Subject: Welding robot to hang under our gantries

We build gantry welding cells for makers of trailers, frames and machine beds, and sell them through dealers. We need a six-axis arc welding robot arm that hangs upside down from the gantry's ram. We expect to take 400 a year.

It must carry 8 kg at a reach of 2,032 mm from its first axis to the wrist's centre, with the load's centre of gravity up to 200 mm beyond that point. Our wire feeder, up to 12 kg, rides on the arm, and so does a spare 300 mm spool in its case, 15 kg. The arm should swing at least 150 degrees each way about the ram, and the wrist should tilt the torch 120 degrees each way. We want 180 degrees a second from the three big axes and 360 from the wrist. The wire's tip must come back to within 0.1 mm, from whichever side it approaches.

The ram is 300 mm square outside. Its last 320 mm, and the joint to the robot below them, are yours to design. That section, the arm and the welding equipment together may weigh 280 kg. Dealers put it up in the customer's hall with ordinary lifting gear.

Down the ram come a 40 mm bundle with welding current, gas and feeder supply, and a 12 mm wire conduit. We weld with 1.2 mm wire at 350 A under argon. The torch cable must not hang where it can catch in a frame. The cabinet gives three-phase 200 V, and the arm may draw 1 kW on average.

The cells run two shifts in dust and spatter: IP54, and 15,000 hours before the wrist is overhauled. Torches do hit fixtures, and the torch should survive that. If one of the big axes overruns at full speed, something must catch it without wrecking the arm.

We machine, weld, fabricate and paint in-house. Foundries, forges, moulders, extruders, gear cutters, heat treaters and electronics suppliers are all within reach.

---

**What hangs from the ram**

The worst static case is the arm stretched level. I allow 20 kg each for lower arm and elbow, 18 for the forearm with its wrist housing, 2 for the head, 12 for the feeder and 8 for the load. About the shoulder that gives (20 × 0.42 + 20 × 0.9 + 12 × 0.75 + 18 × 1.6 + 10 × 2.1) × 9.81, about 840 N m. About the elbow it is some 260 N m. The first axis, J1, is vertical, so weight puts no torque on it; only acceleration does.

The reach splits into a 75 mm shoulder offset, an 840 mm lower arm, and a forearm of 1,100 mm set 195 mm off the elbow: 75 + 840 + √(1,100² + 195²) = 2,032 mm.

A forked lower arm would load both sides evenly, but its second cheek would have to pass outside the elbow's motors, which makes the arm wider where it reaches into frames. I put a single arm on one side. Its middle lies 139 mm from the forearm's plane, so the 60 kg beyond it twist it with about 80 N m. A closed hollow section takes that easily, at 80,000 / (2 × 5,300 × 12) = 0.6 MPa of shear. At mid-length it is about 100 by 80 mm with 12 mm walls, a section modulus near 68 cm³. The shoulder's full peak of 2,250 N m would stress it to 33 MPa.

Base and turret are ductile iron, because their weight sits close to J1 and loads neither shoulder nor elbow. The large castings beyond are aluminium A356. At 400 a year, sand moulds with cores suit these hollow shapes. Metre-long steel dies would serve too few castings, and welded boxes would need many seams before machining. The castings get 1.5 degrees of draft as a rule and 3 mm of stock on most machined faces.

The ram's last section is 300 mm square tube with an 8 mm wall, welded to a plate ground to 24.6 mm. Four M16 screws on a 280 mm square hold the foot. Even if one screw took all 7,200 N m of an overrun over the diagonal, it would see 7,200 / 0.396 = 18 kN plus its share of the weight.

**Three big axes**

J1 to J3 share a 115 mm frameless motor in two stack lengths, with cycloidal reducers whose own bearings carry the links. The 25 mm stack gives 4.3 N m. On the shoulder's 141 to 1, at 0.8 efficiency, that is 485 N m, too little. The 50 mm stack gives 8.2 × 141 × 0.8 = 925 N m, which I rate at 900. The elbow takes the short motor on 121 to 1, and its reducer limits it to 300 N m against the 260 needed.

On J1 a central motor would block the harness, and a harness outside would have to wrap through 340 degrees. So the motor stands 90 mm off centre and drives a hollow reducer through an 18 to 72 tooth pair, 124 to 1 in all, 4.3 × 124 × 0.8 = 427 N m. A tube with a 53 mm bore takes the cables up the middle.

The shoulder reducer's case is centred by its spigot and held by twelve M8 screws: 12 × 30 kN × 0.1 × 0.092 m = 3,300 N m. The brake can bring 16 × 141 = 2,260.

**Keeping a way open for the torch cable**

The feeder sits behind the elbow. On the ram it would need a torch cable across every joint; here 1,395 mm is enough. That cable is 28 mm thick and runs through J4 with two 8 mm motor leads beside it. Radially that takes 14 + 8 mm and some play, so the passage is 50 mm.

A motor on J4's axis would close it. A 400 W servomotor therefore stands beside the collar and drives a hollow hub through a 2 to 1 spur pair and a 30 to 1 hypoid pair: 1.27 × 60 × 0.65 = 50 N m. For J5 and J6, motors at the elbow would need concentric shafts round the cable. I put two 200 W motors just behind the wrist. They weigh 1.6 kg together and cost the shoulder 27 N m.

J5 has to hold 8 × 9.81 × 0.2 = 16 N m and the head's own weight. It gets 0.48 × 24/17 × 45 × 0.66 = 20 N m. J6 ends in a straight-toothed pinion and a crown wheel. A spiral bevel pair would need both members set axially; here the pinion may shift along its axis. I set the mesh to 0.08 mm of play, which takes up run-out.

The forearm is a 110 mm tube with an 8 mm wall, opening into a box for the motors. The elbow's brake can bring 8 × 121 = 970 N m, which stresses the tube to 970,000 / 61,000 = 16 MPa. A thin aluminium tube inside keeps the torch cable away from the motors.

The torch neck is copper, for current, inside an insulating sleeve and a stainless jacket, for strength. The collision mount gives way at 15 N m. If all of that reached the jacket, it would see 51 MPa.

**Catching an overrun**

J1's ±170 degrees and 1 degree of overtravel each way leave 18 degrees, about 50 mm at the dog. Two 42 mm buffers don't fit there. The dog instead tips a steel rocker against one of two buffers beside it. On J2 a dog on the lower arm meets the buffers directly. Each buffer is an aluminium cup, 26 mm across with a 2.5 mm wall, which should fold at 185 mm² × 215 MPa = 40 kN. Over 26 mm that absorbs 1,040 J. I estimate 830 J about J1 and 750 J about J2. On J2 buffer and brake together then load the lower arm with 40 kN × 0.124 m + 2,260 = 7,200 N m, which would be 106 MPa if all of it reached mid-length.

**Bought parts, cables and assembly**

Reducers, hypoid sets, bearings, brakes, encoders, small servomotors, feeder and collision mount are bought. The reducers' spigots and bolt circles must be checked against the suppliers' drawings before patterns are made.

The harness runs through J1, loops across the shoulder, passes inside the lower arm and loops again to the elbow. Clips hold both ends of each loop. The 40 mm welding bundle doesn't fit into J1's 53 mm tube beside the 25 mm harness. It passes J1 outside in a free loop, then follows the back of the lower arm.

The turret and its reducer go into the base first, then the J1 motor, lower arm, J2 motor and elbow. The J4 bearing and its hub follow, then the forearm, and the wrist is built aside and screwed on as a unit. The ram's foot, torch and feeder come last. Separate covers give access to the J2, J3 and wrist motors.

**Against the brief**

Three changes required below are not in the model yet: it still lacks the cover round bow and wrist housing, J3's shorter range with its dog and buffers, and the fixture that turns the arm over.

- Reach: met, 2,032 mm.
- Load of 8 kg with the feeder: to be tested. On estimated masses the shoulder has 7% in hand, but that doesn't yet count cables and hoses. They may add 900 − 840 = 60 N m at most; beyond that, J2 needs a stronger motor and reducer.
- Spare spool: not shown yet. In the 3 mm plate behind the hub, 150 N × 0.066 m = 10 N m over the post's 44 mm of width give 150 MPa at rest. J1's starts and stops add to that, so the plate must be checked for fatigue, and made thicker if it falls short.
- Swing: to be tested. J1 itself turns 170 degrees each way, but the welding bundle and the wire conduit pass it outside, and their loops have to follow.
- Tilt: met, 140 degrees each way with the torch cable in.
- Speed: to be tested. The drives are set for at least 210 degrees a second on the big axes and 430 on the wrist. But J4 needs 360 / 6 × 60 = 3,600 rpm for the 360 asked, and its motor is rated at 3,000, so its torque above that must be confirmed with the supplier.
- Return within 0.1 mm: to be tested. When J6 reverses, the crown wheel's play alone is 0.08 / 37.5 × 96 = 0.2 mm at the contact tip. A finer crown wheel alone won't do: each 0.01 mm of play in J5's hypoid pair can add 0.01 / 34 × 650 = 0.19 mm. The controller must therefore end every approach by turning each joint half a degree, from whichever side the tip comes. On J1 alone that moves the tip by up to (2,032 + 650) × 0.0087 = 23 mm, so each joint's direction is set once for each point, to bring the tip in from the free side, and is then always kept there. The crown wheel's play is 0.08 / 37.5 = 0.0021 rad, or 0.12 degrees, so that turn takes it up, the same flanks bear each time and the 0.2 mm drops out. That routine isn't written yet, and whether the tip then returns within 0.1 mm is to be tested. Along a seam, a joint that reverses still brings its play in; how far that shifts the wire, and which gears must run closer for it, is to be settled before release.
- Mass: to be tested. The estimate is 243 kg; a full spool and a 12 kg feeder would add about 20, and the cables come on top.
- Lifting: missed. The turret has an M12 eye bolt for 340 kg, but turning the arm over needs a fixture on the foot's four threads. Its brackets, and pivots that suit the folded arm's centre of gravity, have still to be worked out.
- Ram: met on its outside size. How our section joins the ram above is still to be settled.
- Clamps for bundle and conduit on the ram, and 200 V supply: met.
- Average power of 1 kW, and welding at 350 A with 1.2 mm wire under argon: to be tested.
- Torch cable out of the way: missed over the last 250 mm. Its slack bows out beside the wrist housing, because J5 needs that length to tilt. Before release, a smooth flexible cover must enclose bow and wrist housing together, so that nothing can hook in between, and follow J5's whole tilt, which makes the wrist wider. Its cut, its hold on forearm and head, and a fabric that stands spatter have still to be worked out.
- IP54: to be tested.
- Wrist life: to be tested. I estimate 2,000 hours for the pinion bearings at rated torque and top speed together. At half the load, ball bearings last eight times as long, 16,000 hours. The mean load and speed in real welding must be worked out first; if they leave less than 15,000 hours, the pinions need larger bearings.
- Torch collisions: to be tested.
- Overrun: J1 and J2 need a drop test. J3 misses the target. Its 455 degrees allow no fixed stop, so only the controller halts it. Before release, the range must be cut to well under one turn, so that a dog runs onto buffers as on J2 and stops the forearm before it reaches the turret, at the cost of some poses. Between lower arm and feeder bracket some 19 mm are free, less than a buffer's 26, so dog, buffers and bracket have to be laid out together, and the new range with them.
- Making 400 a year: the processes suit it; not costed.

design.py (build123d, millimetres) builds the pieces and their assembly, and ends with product, the parts list, where each made piece names the folder of its shop programs. Part 1 of 6:

FILE: design.py
"""Six-axis arc welding arm, 8 kg at 2,032 mm, hung from the ram of a gantry."""

import math
from bisect import bisect
from collections import defaultdict
from contextlib import contextmanager
from functools import cache
from itertools import accumulate
from typing import NamedTuple

from build123d import *


# ---------------------------------------------------------------- Axes
# Each link is drawn as on an upright arm: X forward, Z up, the lower arm on the -Y side.
MOUNT_HEIGHT = 1392.3
SHOULDER_X, SHOULDER_Z = 75, 450
LOWER_ARM = 840
ELBOW_OFFSET = 195
FOREARM = 1100
FLANGE_X = 75
J1_POSE, J2_POSE, J3_POSE, J5_POSE = 90, -60.5, -70.5, 55
RANGES = {"J1": (-170, 170), "J2": (-90, 145), "J3": (-180, 275), "J4": (-190, 190), "J5": (-180, 180), "J6": (-450, 450)}
ARM_FACE = 97  # from the middle plane to the lower arm's hub faces
OVERTRAVEL = 1  # of J1 and J2, from the controller's limit to the hard stop

# ---------------------------------------------------------------- Shop sizes
DRAFT = 1.5
STOCK = 3  # left on castings for machining
PILOT = 0.04  # play of a spigot, off the shaft
SEAT = 0.01  # interference of a ball bearing's rings: k6 on the shaft, M7 in the housing
NIP = 0.2  # a clamping ring stands off by this, so that it bears on its bearing
GEAR_NIP = 0.5  # a gear stands over its shaft's end by this, so that the end screw clamps it
SHIM = 0.5  # each is picked from 0.2 to 0.8, in steps of 0.01, to set a mesh or end play
GASKET, GASKET_GAP = 1, 0.8
CORD, CORD_GAP, GROOVE = 1.5, 1.2, 2  # O-rings: free, squeezed, and the width of their grooves
BUNG_D, BUNG_SEAT, BUNG_BORE, BUNG_T = 46, 44, 25, 10  # squeezed between a bored seat with a shoulder and the harness's sleeve
LOOSE_PILOT = 0.12  # play of a spigot that only carries a seal
SLIDING, BOND_GAP = 0.02, 0.03  # play of a dowel in the piece that comes off it; of a ring that is set in retaining compound
SLOT_TRAVEL = 1  # between the centres of a locating slot's ends
LEAD_IN, EDGE_BREAK = 0.5, 0.3  # cut edges that a hand can meet are broken; on the castings, by their programs
SEAL_ENTRY, SEAL_LEAD = {20: 18, 55: 51.3, 60: 56, 65: 61, 85: 80.4}, 5  # DIN 3760 by shaft: the small end of the cone that opens the lip; its length
BACKLASH = 0.02  # of a module, off each gear's teeth
PITCH = {3: 0.5, 4: 0.7, 5: 0.8, 6: 1, 8: 1.25, 10: 1.5, 12: 1.75, 16: 2}
CLEARANCE = {3: 3.4, 4: 4.5, 5: 5.5, 6: 6.6, 8: 9, 10: 11, 16: 18}
COUNTERBORE = {3: 6, 4: 8, 5: 9.5, 6: 11, 8: 14, 10: 17}
SCREW_HEAD = {3: (5.5, 2.5), 4: (7, 3), 5: (8.5, 4), 6: (10, 5), 8: (13, 6), 10: (16, 8), 16: (24, 14)}  # ISO 4762
KEYS = {8: (2, 1.2, 1.0), 10: (3, 1.8, 1.4), 11: (4, 2.5, 1.8), 12: (4, 2.5, 1.8), 14: (5, 3.0, 2.3), 18: (6, 3.5, 2.8), 19: (6, 3.5, 2.8)}  # DIN 6885 by shaft: width, depth in shaft, in hub
X, Y, Z, ORIGIN = Vector(1, 0, 0), Vector(0, 1, 0), Vector(0, 0, 1), Vector(0, 0, 0)


# ---------------------------------------------------------------- Kinds of feature
class Round(NamedTuple):
    """A turned body along z. Each step is (diameter, up to z), or (diameter, up to z, diameter there) for a cone; each groove is (root diameter, z)."""

    start: float
    outside: list
    inside: list = []
    edge: float = LEAD_IN
    grooves: list = []

    @property
    def end(self):
        return self.outside[-1][1]

    def contour(self, inner=False):
        """(radius, z) from start to end, with every square outer edge chamfered."""
        steps, sign = (self.inside, -1) if inner else (self.outside, 1)
        runs = [(s[0] / 2, z, s[-1] / 2 if len(s) > 2 else s[0] / 2, s[1]) for z, s in zip([self.start, *(s[1] for s in steps)], steps)]
        points = []
        for k, (r0, z0, r1, z1) in enumerate(runs):
            drops = (sign * (r0 - runs[k - 1][2]) if k else 9, sign * (r1 - runs[k + 1][0]) if k + 1 < len(runs) else 9)
            first, last = (max(min(self.edge, drop, (z1 - z0) / 3), 0) for drop in drops)
            points += [(r0 - sign * first, z0), (r0, z0 + first), (r1, z1 - last), (r1 - sign * last, z1)]
        return [p for p, before in zip(points, [None, *points]) if not before or math.dist(p, before) > 1e-6]


class Flat(NamedTuple):
    """A milled face or pocket: what stands between floor and top inside the corners is cut away."""

    note: str
    corners: list
    floor: float
    top: float


class Bore(NamedTuple):
    """A round face or bore. A seat is finished and has a lead-in; an island is a spigot that is left standing."""

    note: str
    d: float
    floor: float
    top: float
    open_d: float = 0
    seat: bool = False
    at: tuple = (0, 0)
    island: float = 0


class Slot(NamedTuple):
    """A finished seat that holds a pin across its width, and lets it lie anywhere along the angle."""

    note: str
    width: float
    floor: float
    top: float
    at: tuple
    angle: float


class Holes(NamedTuple):
    """Holes from top down to depth: "drill", "flat" (counterbore, spot face), "ream", "tap", "fine" (1 mm pitch) or "gland" (1.5 mm pitch)."""

    note: str
    kind: str
    d: float
    points: list
    top: float
    depth: float

    @property
    def pitch(self):
        return {"tap": PITCH.get(self.d), "fine": 1, "gland": 1.5}.get(self.kind, 0)


class Side(NamedTuple):
    """All that is machined from one direction, in the coordinates of a plane whose z points out of the metal."""

    name: str
    plane: Plane
    cuts: list


class Gear(NamedTuple):
    """A spur gear's teeth, from z = start to end, with a tooth on +x."""

    module: float
    teeth: int
    start: float
    end: float

    @property
    def pitch_r(self):
        return self.module * self.teeth / 2

    @property
    def tip_d(self):
        return self.module * (self.teeth + 2)


def o_ring_groove(bore, z):
    return [(bore - 2 * CORD_GAP, z)]


def thread_relief(d, shoulder):
    return [(d - 1.4, shoulder + GROOVE / 2)]


def polar(r, degrees):
    return r * math.cos(math.radians(degrees)), r * math.sin(math.radians(degrees))


def angle_to(start, end):
    return math.degrees(math.atan2(end[1] - start[1], end[0] - start[0]))


def bolt_circle(d, count, first=0):
    return [polar(d / 2, first + 360 * k / count) for k in range(count)]


def grid(xs, ys):
    return [(x, y) for x in xs for y in ys]


def shifted(points, *centres):
    return [(x + u, y + v) for x, y in centres for u, v in points]


def swung(points, degrees):
    return [polar(math.hypot(x, y), math.degrees(math.atan2(y, x)) + degrees) for x, y in points]


def flipped(points):
    """The same holes, seen from the other side."""
    return [(x, -y) for x, y in points]


def oblong(x0, x1, y0, y1, r=0):
    return [(x0, y0, r), (x1, y0, r), (x1, y1, r), (x0, y1, r)]


def mirrored(half):
    """Corners along the -y side, continued back along the +y side."""
    return [(x, -y, *r) for x, y, *r in half] + half[::-1]


def outline(corners):
    """A face in XY through corners (x, y) or (x, y, radius)."""
    face = Face(Wire.make_polygon([(c[0], c[1], 0) for c in corners]))
    for x, y, radius in (c for c in corners if len(c) > 2 and c[2]):
        face = face.fillet_2d(radius, [face.vertices().sort_by_distance((x, y, 0))[0]])
    return face if face.normal_at().Z > 0 else -face


def prism(corners, low, high, plane=Plane.XY):
    return Solid.extrude(plane.offset(low) * outline(corners), plane.z_dir * (high - low))


def revolved(profile, plane=Plane.XY):
    """A body of revolution about the plane's z, through corners (radius, z) or (radius, z, fillet)."""
    return plane * Solid.revolve(Plane.XZ * outline(profile), 360, Axis.Z)


def rod(d, low, high, plane=Plane.XY, at=(0, 0)):
    return plane * Solid.make_cylinder(d / 2, high - low, Plane((*at, low)))


def drafted(corners, plane, up, down=0, edge=0, angle=DRAFT):
    """A cast block that narrows both ways from the plane, its end edges rounded."""
    halves = []
    for length in filter(None, (up, -down)):
        half = Solid.extrude_taper(outline(corners), (0, 0, abs(length)), angle)
        if edge:
            half = half.fillet(edge, half.faces().sort_by(Axis.Z)[-1].edges())
        halves.append(half if length > 0 else half.mirror(Plane.XY))
    return plane * (halves[0].fuse(halves[1]) if len(halves) > 1 else halves[0])


def cast_round(profile, plane, pull):
    """A body of revolution that lies in the parting; its ends narrow both ways along the pull."""
    r, low, high = max(c[0] for c in profile) + 1, min(c[1] for c in profile) + 0.5, max(c[1] for c in profile) - 0.5
    return revolved(profile, plane) & drafted(oblong(low, high, -2 * r, 2 * r), Plane(plane.origin, plane.z_dir, pull), r, r)


def turned(shape, plane=Plane.XY):
    bore = shape.contour(inner=True) or [(0, shape.start), (0, shape.end)]
    solid = revolved(shape.contour() + bore[::-1], plane)
    for root, z in shape.grooves:
        solid -= revolved(oblong(root / 2, root, z - GROOVE / 2, z + GROOVE / 2), plane)
    return solid


def removed(cut):
    """The solids that one feature takes away."""
    if isinstance(cut, Flat):
        return [prism(cut.corners, cut.floor, cut.top)]
    if isinstance(cut, Slot):
        with BuildSketch(Plane((*cut.at, cut.floor)), mode=Mode.PRIVATE) as slot:
            SlotCenterToCenter(SLOT_TRAVEL, cut.width, cut.angle)
        return [Solid.extrude(slot.sketch.face(), Z * (cut.top - cut.floor))]
    r = cut.d / 2
    if isinstance(cut, Bore):
        mouth = [(r, cut.top - LEAD_IN), (r + LEAD_IN, cut.top)] if cut.seat else [(r, cut.top)]
        return [Pos(cut.at) * revolved([(cut.island / 2, cut.floor), (r, cut.floor), *mouth, (cut.island / 2, cut.top)])]
    floor = cut.top - cut.depth
    bottom = [(0, floor)]
    if cut.pitch:
        core, drilled = r - cut.pitch / 2, floor - 3 * cut.pitch
        bottom = [(core, floor), (core, drilled), (0, drilled - core * math.tan(math.radians(20)))]
    hole = revolved([(0, cut.top), (r, cut.top), (r, floor), *bottom])
    return [Pos(point) * hole for point in cut.points]


def machine(*sides):
    """Cuts each side's faces, bores and holes from the part being built."""
    for side in sides:
        for cut in side.cuts:
            add([side.plane * solid for solid in removed(cut)], mode=Mode.SUBTRACT)


def cut_teeth(gear):
    """Cuts the involute gaps of a spur gear, 20 degrees, from the part being built."""
    base, root, tip = gear.pitch_r * math.cos(math.radians(20)), gear.pitch_r - 1.25 * gear.module, gear.tip_d / 2 + 0.2 * gear.module
    half_gap = (math.pi / 2 + BACKLASH) * gear.module / (2 * gear.pitch_r) - involute(base / gear.pitch_r)
    foot = max(base, root + 0.2 * gear.module)
    flank = [polar(r, -math.degrees(half_gap + involute(base / r))) for r in (foot + (tip - foot) * (k / 6) ** 1.5 for k in range(7))]
    other = [(x, -y) for x, y in flank]
    x, y = polar(root, -0.85 * math.degrees(half_gap + involute(base / foot)))
    edges = [Edge.make_spline(flank), Edge.make_line(flank[-1], other[-1]), Edge.make_spline(other)]
    edges += Wire.make_polygon([other[0], (x, -y), (x, y), flank[0]], close=False).edges()
    gap = Solid.extrude(Pos(0, 0, gear.start) * Face(Wire(edges)), (0, 0, gear.end - gear.start))
    add([Rot(0, 0, (k + 0.5) * 360 / gear.teeth) * gap for k in range(gear.teeth)], mode=Mode.SUBTRACT)


def involute(cosine):
    angle = math.acos(min(cosine, 1))
    return math.tan(angle) - angle


def keyway(d, low, high):
    """The DIN 6885 way on the +x side of a hub's bore."""
    width, _, depth = KEYS[d]
    return prism(oblong(0, d / 2 + depth, -width / 2, width / 2), low, high)


def key_seat(d, middle, length):
    """The seat of a DIN 6885 A key in a shaft along z, milled from KEY_SIDE."""
    width, depth, _ = KEYS[d]
    ends = (middle - length / 2 - 0.2, middle + length / 2 + 0.2)
    return Flat("key seat", oblong(*ends, -width / 2, width / 2, 0.45 * width), d / 2 - depth, d / 2 + 0.5)


def zero_hole(point, outward, depth=6):
    """Each joint has one in both its links; the two pins of the mastering gauge enter them at one angle only"""
    return Side("zero hole", Plane(point, z_dir=outward), [Holes("zero hole", "ream", 4, [(0, 0)], 1, depth + 1)])


def grease_port(point, outward, depth):
    """The thread of a taper plug, and the way on into a gear room"""
    return Side("grease port", Plane(point, z_dir=outward), [Holes("grease port", "fine", 10, [(0, 0)], 1, 12), Holes("grease way", "drill", 6, [(0, 0)], -11, depth - 11)])


KEY_SIDE = Plane(ORIGIN, Z, X)
ALONG_X = Plane(ORIGIN, Y, X)
UNDERSIDE = Plane(ORIGIN, X, -Z)


# ---------------------------------------------------------------- Sculpted bodies
def section(x, y0, y1, z0, z1, n, mid, slope, side):
    """The outline across X at x: y0 to y1 wide at height mid, z0 to z1 high. n: 2 an ellipse, 3 full, 6 nearly square; (above, below) if they differ. Both halves lean in from mid by slope, the draft."""
    y, half, edges = (y0 + y1) / 2, (y1 - y0) / 2, []
    for high, power in zip((z1 - mid, z0 - mid), n if isinstance(n, tuple) else (n, n)):
        if abs(high) < 1e-6:
            edges.append(Edge.make_line((x, y1, mid), (x, y0, mid)))
            continue
        lean = min(slope * abs(high), 0.6 * half)
        turns = [k * math.pi / 400 for k in range(401)]
        rise = [abs(math.sin(t)) ** (2 / power) if 0 < k < 400 else 0 for k, t in enumerate(turns)]
        fine = [Vector(x, y + (half - lean * r) * math.copysign(abs(math.cos(t)) ** (2 / power), math.cos(t)), mid + high * r) for t, r in zip(turns, rise)]
        run = [0, *accumulate((b - a).length for a, b in zip(fine, fine[1:]))]
        spots = [(bisect(run, s := run[-1] * k / 12) - 1, s) for k in range(1, 12)]
        points = [fine[0], *(fine[i] + (fine[i + 1] - fine[i]) * ((s - run[i]) / (run[i + 1] - run[i])) for i, s in spots), fine[-1]]
        ways = [Vector(0, -lean, way * high).normalized() * (run[-1] / 12) for way in (1, -1)]
        edges.append(Edge.make_spline(points, ways, parameters=list(range(13)), scale=False))
    return Wire([edges[side < 0], Edge.make_line((x, y0, mid), (x, y1, mid))] if side else edges)


def rounded(s, depth, how):
    """Rows that close the end s over depth: a "dome", a barrel about "y" or "z" (which narrows at its tip, for draft), or "flat" with an edge of that radius."""
    x, y0, y1, z0, z1, n, mid = s
    y, out = (y0 + y1) / 2, []
    for f in (0.12, 0.2, 0.3, 0.4, 0.5, 0.6, 0.7, 0.8, 0.87, 0.93, 0.97, 0.99, 1):
        fy, fz = {"dome": (f, f), "y": (1, f), "z": (f, 1 - (1 - f) ** 4 * 1.3), "flat": (1, 1)}[how]
        edge = abs(depth) * (1 - f) * (how == "flat")
        out.append((x + depth * (1 - math.sqrt(1 - f * f)), y + (y0 - y) * fy + edge, y + (y1 - y) * fy - edge, mid + (z0 - mid) * fz + edge, mid + (z1 - mid) * fz - edge, n, mid))
    return out


def even(rows):
    """Rows at even steps, on curves that pass through the given ones and never overshoot them: a loft through uneven sections bulges."""
    flat = [(*r[:5], *(r[5] if isinstance(r[5], tuple) else (r[5], r[5])), r[6]) for r in rows]
    steps = [math.hypot(b[0] - a[0], max(abs(v - u) for u, v in zip(a[1:5], b[1:5]))) for a, b in zip(flat, flat[1:])]
    rates = [[(v - u) / h for u, v in zip(a, b)] for a, b, h in zip(flat, flat[1:], steps)]
    slopes = [rates[0], *([2 * p * q / (p + q) if p * q > 0 else 0 for p, q in zip(a, b)] for a, b in zip(rates, rates[1:])), rates[-1]]
    out, count = [], min(max(round(sum(steps) / 15), 20), 40)
    for i in range(count):
        s, k = i * sum(steps) / (count - 1), 0
        while k < len(steps) - 1 and s > steps[k]:
            s, k = s - steps[k], k + 1
        t, h = s / steps[k], steps[k]
        r = [(1 + 2 * t) * (1 - t) ** 2 * a + t * (1 - t) ** 2 * h * p + t * t * (3 - 2 * t) * b + t * t * (t - 1) * h * q for a, b, p, q in zip(flat[k], flat[k + 1], slopes[k], slopes[k + 1])]
        out.append((*r[:5], (r[5], r[6]), r[7]))
    return out


def laid(rows, wall, start, end, past):
    rows = [(*r[:5], r[5] if len(r) > 5 else 2.5, r[6] if len(r) > 6 else (r[3] + r[4]) / 2) for r in rows]
    if wall:
        slope = lambda k, i: (rows[min(k + 1, len(rows) - 1)][i] - rows[max(k - 1, 0)][i]) / (rows[min(k + 1, len(rows) - 1)][0] - rows[max(k - 1, 0)][0])
        rows = [(r[0], *(r[i] + wall * math.hypot(1, slope(k, i)) * (1 if i % 2 else -1) for i in range(1, 5)), *r[5:]) for k, r in enumerate(rows)]
    for way, how in ((1, start), (-1, end)):
        first, rest = (rows[0], rows[1:]) if way > 0 else (rows[-1], rows[-2::-1])
        first = (first[0] + way * (wall if how else -past * bool(wall)), *first[1:])
        rows = ((rounded(first, way * max(how[0] - wall, 1), how[1]) if how else [first]) + rest)[::way]
    return even(rows)


def body(rows, wall=0.0, start=None, end=None, side=0, past=1.0, draft=1.5, at=Plane.XY):
    """A smooth solid along X through rows (x, y0, y1, z0, z1, n, mid); n and mid may be left off; mid = z0 (a flat bottom) is for solid bodies with square or dome ends only.
    start, end: (depth, "dome", "y", "z" or "flat") closes that end inside the first or last x, round or with an edge radius, and the next row lies further in than depth; None cuts it square and leaves it open.
    With wall: the room inside, which runs past an open end. side: 1 or -1 gives only what lies above or below mid; a room then reaches 1 past it, so that a half shell is the one less the other. at: where X, Y and Z lie."""
    rows = [(*r[:6], r[6] - side * bool(wall)) for r in laid(rows, wall, start, end, past)]
    near = [(rows[max(k - 1, 0)], rows[min(k + 1, len(rows) - 1)]) for k in range(len(rows))]
    steep = [min(math.hypot(1, max(abs(b[1] - a[1]), abs(b[2] - a[2])) / (b[0] - a[0])), 4) for a, b in near]
    return Solid.make_loft([at * section(*r, math.tan(math.radians(draft)) * s, side) for r, s in zip(rows, steep)])


# ---------------------------------------------------------------- Motors of J1 to J3
# z runs along the shaft from the flange face to the rear.
SHORT_STACK, LONG_STACK = 25, 50
STATOR_D, STATOR_BORE, ROTOR_BORE, WINDING = 115, 87, 72, 6.5
MOTOR_SPIGOT, MOTOR_FLANGE, MOTOR_BARREL, MOTOR_FLAT, MOTOR_WALL = 60, 148, 128, 64.5, 8
STACK_Z = MOTOR_WALL + 1 + WINDING
NOSE_TIP, BRAKE_KEY = -40, 16
JOURNAL_D, HUB_BORE, HUB_PRESS = 20 + SEAT, 23, 0.03  # shaft and bore are ground
SHIELD_T, READER_PLATE_T, REAR_BEARING, WAVE_HEIGHT = 9, 4, (-1.5, 5.5), 1.6
MOTOR_SCREWS = bolt_circle(138, 4, 45)
SHIELD_SCREWS = bolt_circle(121.5, 4, 45)
# The reader's air gap of 0.25 holds within 0.1: three radial slots in the end shield centre the brake's sleeves, the plate's spigot sits in the brake, the reader on a dowel and a diamond pin.
READER_SCREWS, READER_DOWELS, READER_DOWEL = grid([37.6], [-14, 14]), grid([29], [-12, 12]), (3, 10)
READER_PIN_SEAT, READER_PIN_PRESS = 3.8, 0.02  # depth of both pins in the plate; oversize of the diamond pin's shank
READER_PILOT, BRAKE_REGISTER = 52, 2
SOCKET_SCREWS = grid([29], [-19, 19])
READER_ANGLE, SOCKET_ANGLE, LEAD_ANGLE, EARTH_ANGLE, BRAKE_ANGLE = 165, 45, 76, 5, 90
SOCKET_BACK, SOCKET_MOUTH, PLUG_END, SOCKET_H = 23, 36, 46, 12  # the plug goes in from the side
ENCODER_BORE, ENCODER_FLAT = 12, 5.5
ENCODER_SCREW_Z, ENCODER_TRACK_Z = -1, 2  # the set screw sits in the hub, clear of the magnetic track, and is tightened before the reader plate goes on
ENCODER_SET_SCREW = Side("hub", Plane((0, 0, ENCODER_SCREW_Z), Z, X), [Holes("thread", "tap", 5, [(0, 0)], 14, 10)])
LEAD_HOLE, EARTH_SCREW = polar(56, LEAD_ANGLE), polar(54, EARTH_ANGLE)


class Nose(NamedTuple):
    """A shaft's drive end, ground to k6. Its screw draws the gear on and clamps it."""

    d: int
    root: float
    key: int
    screw: int


NOSES = {SHORT_STACK: Nose(14, -18.5, 18, 5), LONG_STACK: Nose(18, -12, 25, 6)}  # at the peaks the keys bear 64 (J1), 47 (J2) and 43 MPa (J3)


class Brake(NamedTuple):
    d: float
    length: float
    bore: int
    hub_d: float
    disc: tuple
    screw: int
    screw_length: int
    points: list

    @property
    def spigot_d(self):
        """Of its three spacing sleeves, whose shoulders set the air gap."""
        return self.screw + 2

    @property
    def screw_sink(self):
        """How deep the heads sit in the reader plate, so that the tips use all of the end shield's thread."""
        return READER_PLATE_T + self.length + SHIELD_T - NIP - self.screw_length


BRAKES = {
    SHORT_STACK: Brake(103, 42.8, 14, 30, (79, 7), 5, 55, bolt_circle(90, 3, BRAKE_ANGLE)),
    LONG_STACK: Brake(128, 48.4, 19, 34, (98, 9), 6, 60, bolt_circle(112, 3, BRAKE_ANGLE)),
}


def barrel_end(stack):
    return STACK_Z + stack + WINDING + 2


def brake_key_z(stack):
    return barrel_end(stack) + SHIELD_T + 10


def reader_plate_z(stack):
    return barrel_end(stack) + SHIELD_T + BRAKES[stack].length


def motor_housing_shape(stack):
    end = barrel_end(stack)
    outside = [(MOTOR_SPIGOT - 2 * PILOT, 0), (MOTOR_FLANGE, MOTOR_WALL), (MOTOR_BARREL, end)]
    return Round(-8, outside, [(35, -1), (28, 1), (32 - SEAT, MOTOR_WALL), (STATOR_D - 3.5, STACK_Z), (STATOR_D + 0.05, end)])


def motor_housing_sides(stack):
    flats = [oblong(MOTOR_FLAT, 90, -55, 55), oblong(-90, -MOTOR_FLAT, -55, 55)]
    flats += [[(y, x) for x, y, _ in flat] for flat in flats]
    front = [Flat("flange flat", flat, -MOTOR_WALL - 1, 0) for flat in flats]
    return [
        Side("flange", UNDERSIDE, [*front, Holes("mounting holes", "drill", CLEARANCE[5], MOTOR_SCREWS, 0, MOTOR_WALL)]),
        Side("rear rim", Plane.XY, [Holes("end shield threads", "tap", 3, SHIELD_SCREWS, barrel_end(stack), 9)]),
    ]


def motor_shaft_shape(stack):
    end, plate = barrel_end(stack), reader_plate_z(stack)
    nose = NOSES[stack]
    front = [(nose.d + SEAT, nose.root), (SEAL_ENTRY[20] + SEAT, nose.root + 3, JOURNAL_D), (JOURNAL_D, MOTOR_WALL), (23.5, MOTOR_WALL + 3), (26, STACK_Z + stack / 2 - 7)]
    brake = BRAKES[stack].bore - 0.02
    rear = [(JOURNAL_D, end + REAR_BEARING[1]), (JOURNAL_D, end + SHIELD_T, brake), (brake, plate - 5), (ENCODER_BORE - 0.02, plate + READER_PLATE_T + 10)]
    return Round(NOSE_TIP, [*front, (HUB_BORE + HUB_PRESS, end + REAR_BEARING[0]), *rear])


def motor_keys(stack):
    """Each is (shaft, middle, length)."""
    nose = NOSES[stack]
    return (nose.d, (NOSE_TIP + nose.root) / 2, nose.key), (BRAKES[stack].bore, brake_key_z(stack), BRAKE_KEY)


def motor_shaft_sides(stack):
    rear, screw = reader_plate_z(stack) + READER_PLATE_T, NOSES[stack].screw
    flat = Flat("flat for the encoder ring's set screw", oblong(rear + ENCODER_SCREW_Z - 4, rear + 14, -8, 8, 2.5), ENCODER_FLAT, ENCODER_BORE / 2 + 0.5)
    return [
        Side("key seats", KEY_SIDE, [*(key_seat(*seat) for seat in motor_keys(stack)), flat]),
        Side("nose", UNDERSIDE, [Holes("end screw thread", "tap", screw, [(0, 0)], -NOSE_TIP, 2 * screw + 3)]),
    ]


def rotor_hub_shape(stack):
    middle, end = STACK_Z + stack / 2, STACK_Z + stack + 2
    return Round(STACK_Z - 5, [(77, STACK_Z - 2), (ROTOR_BORE - 0.03, end)], [(62, middle - 7), (HUB_BORE, middle + 7), (62, end)])


END_SHIELD = Round(-1.5, [(STATOR_D, 0), (MOTOR_BARREL, SHIELD_T)], [(32 + 2 * SEAT, REAR_BEARING[1] + WAVE_HEIGHT), (25, SHIELD_T)])


def end_shield_sides(stack):
    return [Side("brake face", Plane.XY.offset(SHIELD_T), [
        Holes("screw holes", "drill", CLEARANCE[3], SHIELD_SCREWS, 0, SHIELD_T),
        Holes("way for the stator's leads", "drill", 7, [LEAD_HOLE], 0, SHIELD_T + 2),
        *(Slot("seat of a brake sleeve", BRAKES[stack].spigot_d, -BRAKE_REGISTER - 0.5, 0, point, angle_to((0, 0), point)) for point in BRAKES[stack].points),
        Holes("brake threads", "tap", BRAKES[stack].screw, BRAKES[stack].points, 0, SHIELD_T + 3.5),
        Holes("earth thread", "tap", 4, [EARTH_SCREW], 0, SHIELD_T + 3.5),
    ])]


def reader_plate_shape(stack):
    return Round(-BRAKE_REGISTER, [(READER_PILOT - PILOT, 0), (BRAKES[stack].d, READER_PLATE_T)], [(44, READER_PLATE_T)], 0.3)


def reader_plate_sides(stack):
    brake = BRAKES[stack]
    return [Side("rear", Plane.XY.offset(READER_PLATE_T), [
        Holes("spot faces", "flat", COUNTERBORE[brake.screw], brake.points, 0, brake.screw_sink),
        Holes("brake screw holes", "drill", CLEARANCE[brake.screw], brake.points, 0, READER_PLATE_T),
        Holes("threads", "tap", 3, swung(READER_SCREWS, READER_ANGLE) + swung(SOCKET_SCREWS, SOCKET_ANGLE), 0, READER_PLATE_T + 1),
        Holes("dowel holes", "ream", READER_DOWEL[0], swung(READER_DOWELS, READER_ANGLE), 0, READER_PLATE_T + 1),
    ])]


# ---------------------------------------------------------------- Cycloidal reducers
# Their outer sizes and bolt circles lie between those of stock units of like torque
class Reducer(NamedTuple):
    """z runs from the driven link's face toward the motor; the carrier's pilot stands CARRIER_PILOT into that link."""

    flange_d: float
    flange: tuple
    spigot_d: float
    carrier_d: float
    length: float
    case_screw: int
    case_points: list
    carrier_screw: int
    carrier_points: list
    sleeve: Round
    ratio: int
    bore: float = 0
    tapped: bool = True
    dowels: list = []

    @property
    def case(self):
        front, back = self.flange
        return Round(front, [(self.flange_d, back), (self.spigot_d - PILOT, self.length - 2)], grooves=o_ring_groove(self.spigot_d, back + 5))


CARRIER_PILOT, CARRIER_GRIP = 3, 30
J2_CASE_HOLES = bolt_circle(184, 15, 142.5)
J2_CASE_DOWELS, J2_CASE_SCREWS = J2_CASE_HOLES[:3], J2_CASE_HOLES[3:]  # dowels clock the case where the lower arm covers it
CLOCKING_PLAY = 0.3  # round those dowels: the spigot alone centres the case, and its twelve screws hold 3,300 N m against the brake's 2,260
# The input gears of J2 and J3 come loose with their reducers; each is screwed to its motor's nose, which butts on its web.
J2_INPUT = Round(20, [(30, 55)], [(CLEARANCE[6], 27), (NOSES[LONG_STACK].d, 55)])
J3_INPUT = Round(30, [(30, 78)], [(COUNTERBORE[5], 50), (CLEARANCE[5], 57), (NOSES[SHORT_STACK].d, 78)])
INPUT_WEB = 7
J1_REDUCER = Reducer(222, (14, 34), 182, 160, 64, 8, bolt_circle(204, 8, 22.5), 10, bolt_circle(125, 6), Round(40, [(90, 72)], [(66, 72)]), 31, bore=66)
J2_REDUCER = Reducer(200, (10, 24), 166, 140, 56, 8, flipped(J2_CASE_SCREWS), 10, bolt_circle(112, 10), J2_INPUT, 141, tapped=False, dowels=flipped(J2_CASE_DOWELS))
J3_REDUCER = Reducer(140, (4, 19), 114, 96, 54, 6, bolt_circle(128, 16, 11.25), 8, bolt_circle(72, 10), J3_INPUT, 121)

# ---------------------------------------------------------------- Hard stops of J1 and J2
# Cast dogs run onto aluminium cups, which fold at 40 kN over 26 mm and so take 1,040 J; stretched out, loaded and at full speed,
# the arm brings 830 J about J1 and 750 J about J2. A buffer that has been struck is replaced.
BUFFER_D, BUFFER_WALL, BUFFER_L, BUFFER_FLOOR, BUFFER_THREAD, BUFFER_STUD = 26, 2.5, 42, 3, 12, 7
BUFFER = Round(-BUFFER_L, [(BUFFER_D, 0), (BUFFER_THREAD, BUFFER_STUD)], grooves=thread_relief(BUFFER_THREAD, 0))
BUFFER_HOLLOW = Holes("hollow", "flat", BUFFER_D - 2 * BUFFER_WALL, [(0, 0)], BUFFER_L, BUFFER_L - BUFFER_FLOOR)


def buffer_thread(face, depth):
    return Side("stop", face, [Holes("buffer thread", "fine", BUFFER_THREAD, [(0, 0)], 0, depth)])


# J1's range leaves no room for buffers in the dog's way, so it tips a rocker that stands between two of them on the connector side.
ROCKER_PLANE = Plane((0, 144, 210), -X, Y)
ROCKER_T, ROCKER_W, ROCKER_TIP, ROCKER_L, ROCKER_PLAY, ROCKER_SCREW = 25, 36, 22, 108, 0.5, 16
J1_BUFFER_X, J1_BUFFER_Y, J1_BUFFER_Z = ROCKER_W / 2 + ROCKER_PLAY + BUFFER_L, 157.2, 279
J1_RIB_X, J1_RIB_Z = (J1_BUFFER_X - 5, 94), (170, J1_BUFFER_Z + 18)
J1_BUFFER_THREADS = [buffer_thread(Plane((side * J1_RIB_X[1], J1_BUFFER_Y, J1_BUFFER_Z), Y, X * side), J1_RIB_X[1] - J1_BUFFER_X + 2) for side in (-1, 1)]
J1_DOG_R, J1_DOG_Z = (143, 172), (307, 320)
J1_DOG_ANGLE = math.radians(180 - RANGES["J1"][1] - OVERTRAVEL)
J1_DOG = mirrored([(r, r * math.tan(J1_DOG_ANGLE) - ROCKER_TIP / 2 / math.cos(J1_DOG_ANGLE)) for r in (J1_DOG_R[0] - 1, J1_DOG_R[1] + 1)])
# The dog of J2 stands on the lower arm's inner side, and sweeps round the turret's rim from one buffer to the other.
J2_STOP_R, J2_STOP_Y, J2_DOG_FACES, J2_DOG_END, J2_LUG_END = 124, 83, (24.5, 39.5), 68, 96.5
J2_DOG = [(*polar(r, J2_DOG_FACES[face]), corner) for r, face, corner in ((108, 0, 3), (158, 0, 6), (140, 1, 4), (108, 1, 3))]
J2_DOG_DRAFT = 0.85  # by this the dog is narrower where it meets a buffer's edge


def j2_buffer_seat(end, side, face):
    """In the turret: x points away from J2, z along the buffer toward the dog."""
    outward = Plane.XZ.from_local_coords(polar(1, 90 + face - end - side * OVERTRAVEL))
    along = outward.cross(Y) * side
    return Plane(Vector(SHOULDER_X, -J2_STOP_Y, SHOULDER_Z) + outward * J2_STOP_R - along * (BUFFER_L - J2_DOG_DRAFT), outward, along)


J2_BUFFER_SEATS = [j2_buffer_seat(*stop) for stop in zip(RANGES["J2"], (-1, 1), J2_DOG_FACES[::-1])]
J2_BUFFER_THREADS = [buffer_thread(seat, BUFFER_STUD + 2) for seat in J2_BUFFER_SEATS]

# ---------------------------------------------------------------- Ram and base
RAM, RAM_WALL, RAM_CORNER, RAM_LENGTH = 300, 8, 16, 320
FOOT, FOOT_T, RAM_PLATE_L, RAM_PLATE_T = 330, 24, 400, 24.6  # the plate is ground from 25
FOOT_SCREWS = grid([-140, 140], [-140, 140])
FOOT_DOWELS, DOWEL_D, DOWEL_L = [(150, 108), (-150, -108)], 8, 24
RAM_PLATE_SIDES = [Side("mounting face", Plane.XY, [
    Holes("base threads", "tap", 16, FOOT_SCREWS, math.ceil(RAM_PLATE_T), 29),
    Holes("dowel holes", "ream", DOWEL_D + PILOT, FOOT_DOWELS, math.ceil(RAM_PLATE_T), 15),
])]
RAM_CLAMP, RAM_CLIP = (Plane((x, -RAM / 2, 240), Z, -Y) for x in (95, 10))
CLAMP_SCREWS, CLAMP_HEIGHT, BUNDLE_D, HARNESS_D, CONDUIT_D = grid([-28, 28], [0]), 42, 40, 25, 12
CLIP_WALL, CLIP_LEGS, CLIP_SCREW = 2.3, 1.8, {d: [(0, d / 2 + 8)] for d in (HARNESS_D, CONDUIT_D)}
RAM_SIDES = [
    Side("back", RAM_CLAMP, [Holes("clamp threads", "tap", 6, CLAMP_SCREWS, 0, RAM_WALL + 3)]),
    Side("back", RAM_CLIP, [Holes("clip thread", "tap", 5, CLIP_SCREW[CONDUIT_D], 0, RAM_WALL + 3)]),
]
BASE_TOP, BASE_PAD, DOME_D, DOME_Z, TURRET_FOOT = 338, 172, 220, 160, 316
DECK, DECK_TOP = 205, 219  # carries the J1 motor
J1_SEAT = TURRET_FOOT - J1_REDUCER.flange[1]
J1_PINION_TEETH, J1_GEAR_TEETH = Gear(2, 18, 0, 22), Gear(2, 72, 0, 18)
J1_MOTOR_X = -(J1_PINION_TEETH.pitch_r + J1_GEAR_TEETH.pitch_r)
J1_PINION = Round(0, [(J1_PINION_TEETH.tip_d, 22)], [(NOSES[SHORT_STACK].d, 22)])
J1_GEAR = Round(-3, [(J1_REDUCER.bore - PILOT, 0), (J1_GEAR_TEETH.tip_d, 18)], [(61, 18)])
J1_GEAR_SCREWS = bolt_circle(78, 6)
J1_GEAR_SIDES = [Side("screw side", Plane.XY.offset(J1_GEAR.end), [
    Holes("counterbores", "flat", COUNTERBORE[5], J1_GEAR_SCREWS, 0, 6),
    Holes("screw holes", "drill", CLEARANCE[5], J1_GEAR_SCREWS, -6, 12),
])]
J1_TUBE_D, J1_TUBE_PRESS = 62, 0.07
J1_TUBE = Round(-15, [(J1_TUBE_D + J1_TUBE_PRESS, -3), (65, 0), (60, 109 - SEAL_LEAD), (60, 109, SEAL_ENTRY[60])], [(53, 109)])
BASE_CLIP, EARTH_BOSS = (Plane(point, Y, -Z) for point in ((40, 62, 103), (62, -14, 194)))
J1_PORTS = [grease_port((*polar(148, angle), 240), polar(1, angle), 62) for angle in (75, 255)]  # inlet and outlet
J1_ZERO_Z = 323
TRUNNION_SCREWS = grid([-86, 86], [12])  # for the brackets of the fixture that turns the robot over and lifts it to the ram
DOME_PLANE = Plane((-BASE_PAD, 0, DOME_Z), Y, -X)
DOME_SCREWS = bolt_circle(202, 6, 30)
CONNECTOR_PLANE = Plane((0, BASE_PAD, 102), -X, Y)
CONNECTOR_PLATE, CONNECTOR_PLATE_T, CONNECTOR_WINDOW = (184, 148), 3, oblong(-76, 76, -58, 58, 12)
CONNECTOR_SCREWS = grid([-84, 0, 84], [-66, 66])
POWER_AT, POWER_CUTOUT, POWER_SCREWS = (-50, 0), (35, 82), grid([-16, 16], [-51.5, 51.5])  # bulkhead housing of size 16 B
SIGNAL_AT, SIGNAL_CUTOUT, SIGNAL_SCREWS = (50, -40), 20, bolt_circle(28, 4, 45)  # M23 flange socket
BOARD_AT, BOARD, BOARD_T, BOARD_STANDOFF = (24, 19), (90, 70), 1.6, 12
BOARD_SCREWS, BOARD_PLUGS = grid([-40, 40], [-30, 30]), grid(range(-25, 26, 10), [8])
BOARD_SUPPLY, BOARD_DATA, BOARD_CELLS = (-32, 0), (0, 30), (0, -20)
BATTERY_SCREWS = grid([0], [-38, 38])
CONNECTOR_THREADS = {3: shifted(SIGNAL_SCREWS, SIGNAL_AT) + shifted(BOARD_SCREWS + BATTERY_SCREWS, BOARD_AT), 4: shifted(POWER_SCREWS, POWER_AT)}
CONNECTOR_PLATE_SIDES = [Side("outside", Plane.XY, [Holes("threads", "tap", d, points, CONNECTOR_PLATE_T, CONNECTOR_PLATE_T + 1.5) for d, points in CONNECTOR_THREADS.items()])]
ROCKER_AT, J1_BUFFER_V = CONNECTOR_PLANE.to_local_coords(ROCKER_PLANE.origin), J1_BUFFER_Z - CONNECTOR_PLANE.origin.Z
BASE_SIDES = [
    Side("foot", UNDERSIDE, [
        Flat("mounting face", oblong(-215, 215, -215, 215), 0, STOCK + 1),
        Holes("foot holes", "drill", CLEARANCE[16], FOOT_SCREWS, 0, FOOT_T + 1),
        Holes("dowel holes", "ream", DOWEL_D, flipped(FOOT_DOWELS), 0, DOWEL_L / 2 + 1),
        Holes("spot faces of the reducer screws", "flat", 16, J1_REDUCER.case_points, -DECK + 6, 18),
        Flat("J1 motor seat", oblong(J1_MOTOR_X - 66, J1_MOTOR_X + 68, -68, 68, 40), -DECK, -DECK + STOCK + 1),
        Bore("J1 motor spigot", MOTOR_SPIGOT, -DECK - 10, -DECK, 50, at=(J1_MOTOR_X, 0)),
        *(Holes(note, "flat", d, [(face.X, -face.Y)], 6 - face.Z, 6) for note, d, face in (
            ("face of the clip's post", 25, BASE_CLIP.from_local_coords(CLIP_SCREW[HARNESS_D][0])),
            ("face of the earth boss", 20, EARTH_BOSS.origin),
        )),
    ]),
    Side("turret end", Plane.XY, [
        Bore("rim", 340, BASE_TOP, BASE_TOP + STOCK + 1, 214),
        Bore("room for the reducer's flange", J1_REDUCER.flange_d + 4, J1_SEAT, BASE_TOP, 170),
        Bore("J1 reducer seat", J1_REDUCER.spigot_d, J1_SEAT - 35, J1_SEAT, 170, seat=True),
        Holes("reducer screw holes", "drill", 10, J1_REDUCER.case_points, J1_SEAT, J1_SEAT - DECK - 10),
        Bore("seal seat", 80, DECK + 6, DECK_TOP, 50, seat=True),
        Bore("way for the cable tube", 64, DECK - 5, DECK + 6, 50),
        Holes("spot faces of the foot screws", "flat", 32, FOOT_SCREWS, FOOT_T + 1, 3),
    ]),
    Side("dome side", DOME_PLANE, [
        Flat("dome seat", oblong(-150, 150, -150, 200), 0, 6.5),
        Holes("dome threads", "tap", 5, DOME_SCREWS, 0, 10),
    ]),
    Side("connector side", CONNECTOR_PLANE, [
        Flat("plate seat", oblong(-135, 135, -125, 100), 0, 6.5),
        Holes("plate threads", "tap", 5, CONNECTOR_SCREWS, 0, 10),
        Flat("rocker seat", oblong(-28, 28, ROCKER_AT.Y - 22, ROCKER_AT.Y + 70, 10), ROCKER_AT.Z, ROCKER_AT.Z + 12),
        *(Flat("buffer seat", oblong(x, x + 21, J1_BUFFER_V - 24, J1_BUFFER_V + 30, 10), ROCKER_AT.Z, 0) for x in (-J1_BUFFER_X, J1_BUFFER_X - 21)),
        Holes("rocker thread", "tap", ROCKER_SCREW, [(0, ROCKER_AT.Y)], ROCKER_AT.Z, 24),
    ]),
]
BASE_TOOLING = [
    Side("deck", UNDERSIDE, [Holes("tooling holes", "drill", 8, bolt_circle(204, 4, -90)[:3], STOCK - DECK, J1_SEAT - DECK + 2 * STOCK + 1)]),
    Side("foot", Plane.XY, [Holes("tooling holes", "drill", 8, grid([-108, 108], [-150, 150]), FOOT_T, FOOT_T + STOCK + 1)]),
]
BASE_DEEP_HOLES = [
    Side("deck", UNDERSIDE, [Holes("motor threads", "tap", 5, shifted(MOTOR_SCREWS, (J1_MOTOR_X, 0)), -DECK, 9.5)]),
    Side("post", BASE_CLIP, [Holes("clip thread", "tap", 5, CLIP_SCREW[HARNESS_D], 0, 11)]),
    Side("earth boss", EARTH_BOSS, [Holes("earth thread", "tap", 5, [(0, 0)], 0, 11)]),
    *(Side("foot's edge", Plane((0, y, 0), X * -math.copysign(1, y), Y * y), [Holes("trunnion threads", "tap", 12, TRUNNION_SCREWS, 0, 22)]) for y in (-FOOT / 2, BASE_PAD)),
    *J1_BUFFER_THREADS,
    *J1_PORTS,
    zero_hole((0, -136.5, J1_ZERO_Z), -Y, 25),
]


def cover_sides(face, points, size, seat, height):
    """A cast cover's joint face at z = 0, and its screw holes with their recesses."""
    recesses = Holes("screw recesses", "flat", COUNTERBORE[size] + 1, points, height, height - seat)
    return [
        Side("joint face", UNDERSIDE, [face]),
        Side("outside", Plane.XY, [recesses, Holes("screw holes", "drill", CLEARANCE[size], points, seat, seat)]),
    ]


DOME_SIDES = cover_sides(Bore("joint face", 236, 0, STOCK + 1, 170), DOME_SCREWS, 5, 8, 36)

# ---------------------------------------------------------------- Turret
TURRET_OUTLINE = [(-45, 342, 24), (183, 342, 85), (183, 558, 107), (-24, 558, 42), (-45, 480, 60)]
TURRET_TAPER = [(0, 0), (30, 1.6), (55, 5.5), (72, 11), (83, 17)]  # toward the far side: distance, inset
TURRET_RIM, TURRET_BACK, J2_MOTOR_Y = 85, 80, -30
J2_NEAR = Plane((SHOULDER_X, 0, SHOULDER_Z), X, -Y)
J2_FAR = Plane((SHOULDER_X, 0, SHOULDER_Z), X, Y)
J2_SEAT = ARM_FACE - J2_REDUCER.flange[1]
TURRET_COVER_SCREWS = bolt_circle(165, 6)
TURRET_TOP = Plane((0, 0, 553), X, Z)
EYE_BOLT_AT, J2_PLUG_AT = (92, -22), (56, -38)
J2_OUTLET = grease_port((-44, -39, 410), -X, 54)
TURRET_LUGS = [  # behind the buffers of J2; the front one carries the dog of J1 too
    oblong(-15, 48, 321, 375, 5),
    [(110, 344, 3), (J1_DOG_R[0] - 1, 344, 3), (J1_DOG_R[0] - 1, J1_DOG_Z[1], 3), (176, J1_DOG_Z[1], 3), (176, 422, 3), (166, 422, 3)],
]
TURRET_RIM_R, TURRET_REBATE = 105.5, J2_DOG_END - 4
POST_PLANE, POST_T = Plane((-48, 34, 440), Y, -X), 8
POST_SCREWS = grid([-14, 14], [-20, 20])
TURRET_EXIT = Plane((-34, 0, 378), Y, -X)  # of the harness
EXIT_AT = POST_PLANE.to_local_coords(TURRET_EXIT.origin)
POST_CLIP_WAY = Vector(0, *polar(1, 42))
POST_CLIP = Plane(Vector(POST_PLANE.origin.X - POST_T, 0, TURRET_EXIT.origin.Z) + POST_CLIP_WAY * 104, POST_CLIP_WAY, -X)  # holds the fixed end of the loop across J2
POST_SIDES = [Side("rear", POST_CLIP, [Holes("clip thread", "tap", 5, CLIP_SCREW[HARNESS_D], 0, POST_T + 2)])]
J2_CABLE_CLIP = Plane(J2_FAR.from_local_coords((-85.5, 0, J2_MOTOR_Y)), Z, Y)  # beside the motor's flange


def by_buffer(seat, corners):
    """Corners (outward from the buffer's axis, along it from its seat), as seen from the reducer's side."""
    return [(*tuple(J2_NEAR.to_local_coords(seat.from_local_coords((u, 0, w))))[:2], *r) for u, w, *r in corners]

TURRET_SIDES = [
    Side("reducer side", J2_NEAR, [
        Bore("rim", 2 * TURRET_RIM_R + 3, TURRET_RIM, J2_LUG_END + 1, 150),
        Bore("room for the reducer's flange", J2_REDUCER.flange_d + 2, J2_SEAT, TURRET_RIM, 150),
        Bore("J2 reducer seat", J2_REDUCER.spigot_d, 40.5, J2_SEAT, 150, seat=True),
        Bore("J2 motor spigot", MOTOR_SPIGOT, 24, 39, 44, seat=True),
        Holes("reducer threads", "tap", 8, J2_CASE_SCREWS, J2_SEAT, 19),
        Holes("dowel holes", "ream", DOWEL_D, J2_CASE_DOWELS, J2_SEAT, DOWEL_L / 2 + 1),
        *(Flat("buffer seat", by_buffer(seat, oblong(-24, outer, 0, 21, 10)), TURRET_REBATE + 2, top) for seat, outer, top in zip(J2_BUFFER_SEATS, (24, 34), (111, J2_LUG_END + 1))),
    ]),
    Side("motor side", J2_FAR, [
        Flat("cover seat", oblong(-150, 140, -140, 100), TURRET_BACK, TURRET_BACK + STOCK + 1),
        Bore("J2 motor seat", MOTOR_FLANGE + 5, J2_MOTOR_Y, J2_MOTOR_Y + STOCK + 1, 112),
        Holes("cover threads", "tap", 4, TURRET_COVER_SCREWS, TURRET_BACK, 8),
    ]),
    Side("foot", Plane((0, 0, TURRET_FOOT), Y, -Z), [
        Bore("foot face", 250, 0, 16, 44),
        Bore("carrier seat", J1_REDUCER.carrier_d, -CARRIER_PILOT, 0, 44, seat=True),
        Bore("cable tube seat", J1_TUBE_D, -17, -CARRIER_PILOT, 44, seat=True),
        Holes("carrier threads", "tap", 10, [(v, u) for u, v in J1_REDUCER.carrier_points], -CARRIER_PILOT, 20),
    ]),
    Side("top", TURRET_TOP, [
        Holes("spot face of the plug", "flat", 22, [J2_PLUG_AT], 7, 7),
        Holes("spot face of the eye bolt", "flat", 32, [EYE_BOLT_AT], 7, 7),
        Holes("eye bolt thread", "tap", 12, [EYE_BOLT_AT], 0, 29),
        Holes("grease port", "fine", 10, [J2_PLUG_AT], 0, 10),
        Holes("grease way", "drill", 4, [(J2_PLUG_AT[0], J2_PLUG_AT[1] - 2)], -10, 24),
    ]),
    Side("rear", POST_PLANE, [
        Flat("post pad", oblong(-45, 70, -45, 42, 12), 0, 8),
        Bore("mouth of the harness exit", BUNG_SEAT + 14, EXIT_AT.Z + BUNG_T, 32, 30, at=(EXIT_AT.X, EXIT_AT.Y)),
        Bore("bung seat", BUNG_SEAT, EXIT_AT.Z, EXIT_AT.Z + BUNG_T, 30, seat=True, at=(EXIT_AT.X, EXIT_AT.Y)),
        Holes("post threads", "tap", 6, POST_SCREWS, 0, 14),
    ]),
]
TURRET_TOOLING = Side("foot", Plane.XY, [Holes("tooling holes", "drill", 8, [polar(99, angle) for angle in (90, 180, 230)], BASE_TOP, 29)])
TURRET_DEEP_HOLES = [
    Side("deck", J2_FAR, [Holes("motor threads", "tap", 5, MOTOR_SCREWS, J2_MOTOR_Y, 11)]),
    Side("deck", J2_CABLE_CLIP, [Holes("clip thread", "tap", 5, CLIP_SCREW[CONDUIT_D], 0, 11)]),
    *J2_BUFFER_THREADS,
    J2_OUTLET,
    zero_hole((*polar(110, 120), J1_ZERO_Z), polar(1, 120)),
    zero_hole((181.5, -56, SHOULDER_Z), X),
]
TURRET_COVER_SIDES = cover_sides(Bore("joint face", 194, 0, STOCK + 1, 136), TURRET_COVER_SCREWS, 4, 6, 30)

# ---------------------------------------------------------------- Lower arm
# x from J2 to J3, y toward the bow, z outward from the robot's middle plane.
ARM_PARTING, ARM_WALL, J2_HUB_R, J3_HUB_R = 130, 12, 78, 66
ARM_ROWS = [(*row, ARM_PARTING) for row in (
    (-J2_HUB_R, -J2_HUB_R, J2_HUB_R, 101, 172, (2.8, 5)),
    (6, -J2_HUB_R, J2_HUB_R, 101, 174, (2.8, 5)),
    (48, -63, 75, 101, 176, (2.8, 4.5)),
    (98, -24, 83, 100, 177, (2.8, 3.5)),
    (160, 0, 102, 99, 178, 2.8),
    (268, 14, 117, 99, 179, 2.8),
    (385, 19, 121, 99, 179, 2.8),
    (510, 14, 114, 99, 177, 2.8),
    (638, -6, 97, 99, 174, 2.8),
    (738, -36, 81, 100, 170, (2.8, 3.5)),
    (795, -60, 71, 101, 167, (2.8, 4.5)),
    (LOWER_ARM - 6, -J3_HUB_R, J3_HUB_R, 101, 165, (2.8, 5)),
    (LOWER_ARM + J3_HUB_R, -J3_HUB_R, J3_HUB_R, 101, 163, (2.8, 5)),
)]
ARM_ENDS = dict(start=(J2_HUB_R, "z"), end=(J3_HUB_R, "z"))
ARM_HUBS = [(0, 74, 36, J2_REDUCER), (LOWER_ARM, 58, 22, J3_REDUCER)]  # x, boss radius, core radius, reducer
ARM_INLET, ARM_PRINT, ARM_OUTLET = (195, 50), (520, 63), (785, 4)  # the harness goes in on the inner side and out beside the elbow hub
CORE_PLUG_D, CORE_PLUG_Z = 45, 109
# At each of the two ports a bracket clamps the harness in line with its bung, and keeps the bung in its seat
ARM_PORTS = [Plane((*ARM_INLET, ARM_FACE), X, -Z), Plane((*ARM_OUTLET, 170), -X, Z)]
PORT_PAD = [(-28, -28, 27), (48, -28, 8), (48, 31, 8), (-28, 31, 27)]
PORT_BRACKET_T, PORT_BRACKET_Y, PORT_BRACKET_TOE, PORT_BRACKET_H, PORT_SCREWS = 4, (-9, 28), 44, 26, grid([35], [0, 19])
PORT_CLIP = Plane((HARNESS_D / 2 + CLIP_WALL, 0, 18), Z, -X)
PORT_BEND = PORT_CLIP.origin.X + 2 * PORT_BRACKET_T, 2 * PORT_BRACKET_T
PORT_BRACKET_SIDES = [Side("upright leg", PORT_CLIP, [Holes("clip thread", "tap", 5, CLIP_SCREW[HARNESS_D], 0, PORT_BRACKET_T + 2)])]
CLAMP_PLANES = [Plane((x, y, ARM_PARTING), (*polar(1, lean), 0), (*polar(1, lean + 90), 0)) for x, y, lean in ((195, 116, 8), (702, 96, -9))]
ARM_LUGS = [(x, back + 7) for x, _, back, *_ in ARM_ROWS[5:9]]  # for the bundle's straps
TIE_D, TIE_WIDTH = 50, 3.6


def port_cuts(x=0, y=0):
    return [
        Flat("port pad", oblong(x - 33, x + 53, y - 33, y + 36, 10), 0, STOCK + 1),
        Bore("bung seat", BUNG_SEAT, -BUNG_T, 0, 30, seat=True, at=(x, y)),
    ]


ARM_EYES = Side("outside", Plane.XY, [Holes("strap eyes", "drill", 5, ARM_LUGS, ARM_PARTING + 5, 11)])
ARM_SEATS = Side("hub faces", UNDERSIDE.offset(-ARM_FACE), [cut for x, boss, core, reducer in ARM_HUBS for cut in (
    Bore("hub face", 2 * boss + 16, 0, STOCK + 1, 2 * core - 8, at=(x, 0)),
    Bore("carrier seat", reducer.carrier_d, -CARRIER_PILOT, 0, 2 * core - 8, seat=True, at=(x, 0)),
)] + [Bore("core plug seat", CORE_PLUG_D, ARM_FACE - CORE_PLUG_Z, 0, 34, at=flipped([ARM_PRINT])[0]), *port_cuts(*flipped([ARM_INLET])[0])])
ARM_OUTSIDE = Side("outside", ARM_PORTS[1], port_cuts())
ARM_BOSSES = [Side("clamp bosses", plane, [Holes("boss faces", "flat", 25, CLAMP_SCREWS, 4, 4)]) for plane in CLAMP_PLANES]
ARM_THREADS = [
    ARM_SEATS._replace(cuts=[Holes("carrier threads", "tap", reducer.carrier_screw, shifted(reducer.carrier_points, (x, 0)), -CARRIER_PILOT, 23) for x, _, _, reducer in ARM_HUBS]),
    *(Side("clamp bosses", plane, [Holes("clamp threads", "tap", 6, CLAMP_SCREWS, 0, 12)]) for plane in CLAMP_PLANES),
    *(Side("port", port, [Holes("bracket threads", "tap", 5, PORT_SCREWS, 0, 26)]) for port in ARM_PORTS),
    *(zero_hole((x, -r, ARM_PARTING), -Y) for x, r in ((0, J2_HUB_R), (LOWER_ARM, J3_HUB_R))),
]

# ---------------------------------------------------------------- Elbow and J4
J4_PLANE = Plane((0, 0, ELBOW_OFFSET), Y, X)
J4_REAR = Plane((0, 0, ELBOW_OFFSET), Y, -X)
COLLAR_R, COLLAR_REAR, COLLAR_FRONT = 93, 112, 243
J4_BEARING_X, J4_BEARING = 178, (80, 165, 22)
J4_SHOULDER = J4_BEARING_X + J4_BEARING[2]
J4_OUTER_SCREWS, J4_INNER_SCREWS = bolt_circle(148, 10), bolt_circle(97, 10)
J4_COVER_SCREWS, J4_RING_SCREWS, FOREARM_SCREWS = bolt_circle(176, 6), bolt_circle(133, 4), bolt_circle(68, 8)
J4_ROOM, J4_MOUTH, J4_PLUGS = 167, 120, bolt_circle(124, 2, 90)
J3_SEAT = ARM_FACE - J3_REDUCER.flange[1]
J3_FAR = Plane(ORIGIN, X, Y)
ELBOW_NECK = [(0, -68, 20), (120, -40, 60), (205, 28, 16), (216, 170, 10), (116, 170, 10), (116, 76, 26), (0, 66, 10)]
POCKET_BACK, POCKET_ROOF, GUSSET = 96, 76, 20  # a gusset along the pocket's back ties the neck's far cheek to the hub
ELBOW_POCKET = [(POCKET_BACK, -80, 8), (250, -80, 8), (250, POCKET_ROOF, 8), (122, POCKET_ROOF, 12), (POCKET_BACK, 48, 12)]
ELBOW_GUSSET = [(POCKET_BACK - GUSSET, -2 * GUSSET), (POCKET_BACK + 2 * GUSSET, GUSSET), (POCKET_BACK - GUSSET, GUSSET)]
FEEDER_PAD, BRACKET_T, FEEDER_Z = 82, 4, 118
BRACKET_SCREWS, STAY_SCREW = grid([24, 54], [-56, -22]), (-82, -42)
HOOD_SCREWS = [(84, -30), (84, 30), (STAY_SCREW[0], -STAY_SCREW[1])]
NECK_SIDE, NECK_SCREW, NECK_THREADS = 62, (90, 29), [(125, 52), (141, 66)]
ELBOW_CLIP = Plane((207, -24, 72), Y, X)
J3_SCREW_SEAT, J3_WASHER = 30, (6.4, 11, 1.6)  # ISO 7092
J3_PORTS = [grease_port((x, -35, 0), X * x, abs(x) - 42) for x in (-74, 97)]  # inlet and outlet
PASSAGE = 50  # for the torch cable, from the elbow to the flange
J4_SLANT, J4_PINION_X, J4_HYPOID_OFFSET, J4_PAD = 30, 145.5, 30, 100
J4_DRIVE = Plane((J4_PINION_X, 0, ELBOW_OFFSET), (0, *polar(1, J4_SLANT)), (0, *polar(1, J4_SLANT - 90))).offset(J4_PAD)
J4_PINION_TEETH, J4_GEAR_TEETH, J4_HYPOID_RATIO = Gear(1, 22, 0, 12 + GEAR_NIP), Gear(1, 44, 0, 10), 30
J4_SHAFT_AT = (J4_HYPOID_OFFSET, 0)
J4_MOTOR_AT = (J4_HYPOID_OFFSET - J4_PINION_TEETH.pitch_r - J4_GEAR_TEETH.pitch_r - PILOT / 2, 0)  # the spigot's play can only open the mesh
J4_CASE, J4_CASE_T, J4_PLATE_T, J4_NOSE_D, J4_NOSE_L = oblong(-46, 62, -31, 31, 6), 26, 8, 40, 27
J4_CASE_FLOOR = 7  # carries the nose, and with it the hypoid pinion's thrust
J4_CASE_SCREWS = grid([-39, 55], [-23, 23])
J4_CASE_DOWELS = [(-39, -10), (47, 25.5)]  # set the spur pair's centres: reamed in one set-up with the bearing's seat; the plate's hole and slot are cut in one with the motor's
J4_MOTOR_SCREWS = [(J4_MOTOR_AT[0] + u, v) for u, v in bolt_circle(70, 4, 45)]
J4_PINION = Round(0, [(J4_PINION_TEETH.tip_d, J4_PINION_TEETH.end)], [(11, J4_PINION_TEETH.end)], 0.3)
J4_PINION_BEARING, J4_NUT, J4_NUT_Z, J4_GEAR_Z = (12, 32, 10), (12, 22, 17, 1), 1, 9  # nut: thread, outside, face, pitch
SHAFT_NUT_T, J4_THREAD_END = 4, 7
J4_GEAR = Round(  # its hub reaches over the thread's end and bears on the nut
    J4_NUT_Z + SHAFT_NUT_T - J4_GEAR_Z,
    [(20, 0), (J4_GEAR_TEETH.tip_d, 10)],
    [(13, J4_THREAD_END + GEAR_NIP - J4_GEAR_Z), (11, 10)],
    0.3,
)
J4_SHAFT_END = J4_GEAR_Z + J4_GEAR.end - GEAR_NIP
J4_SPACER_END = J4_NUT_Z - J4_PINION_BEARING[2]
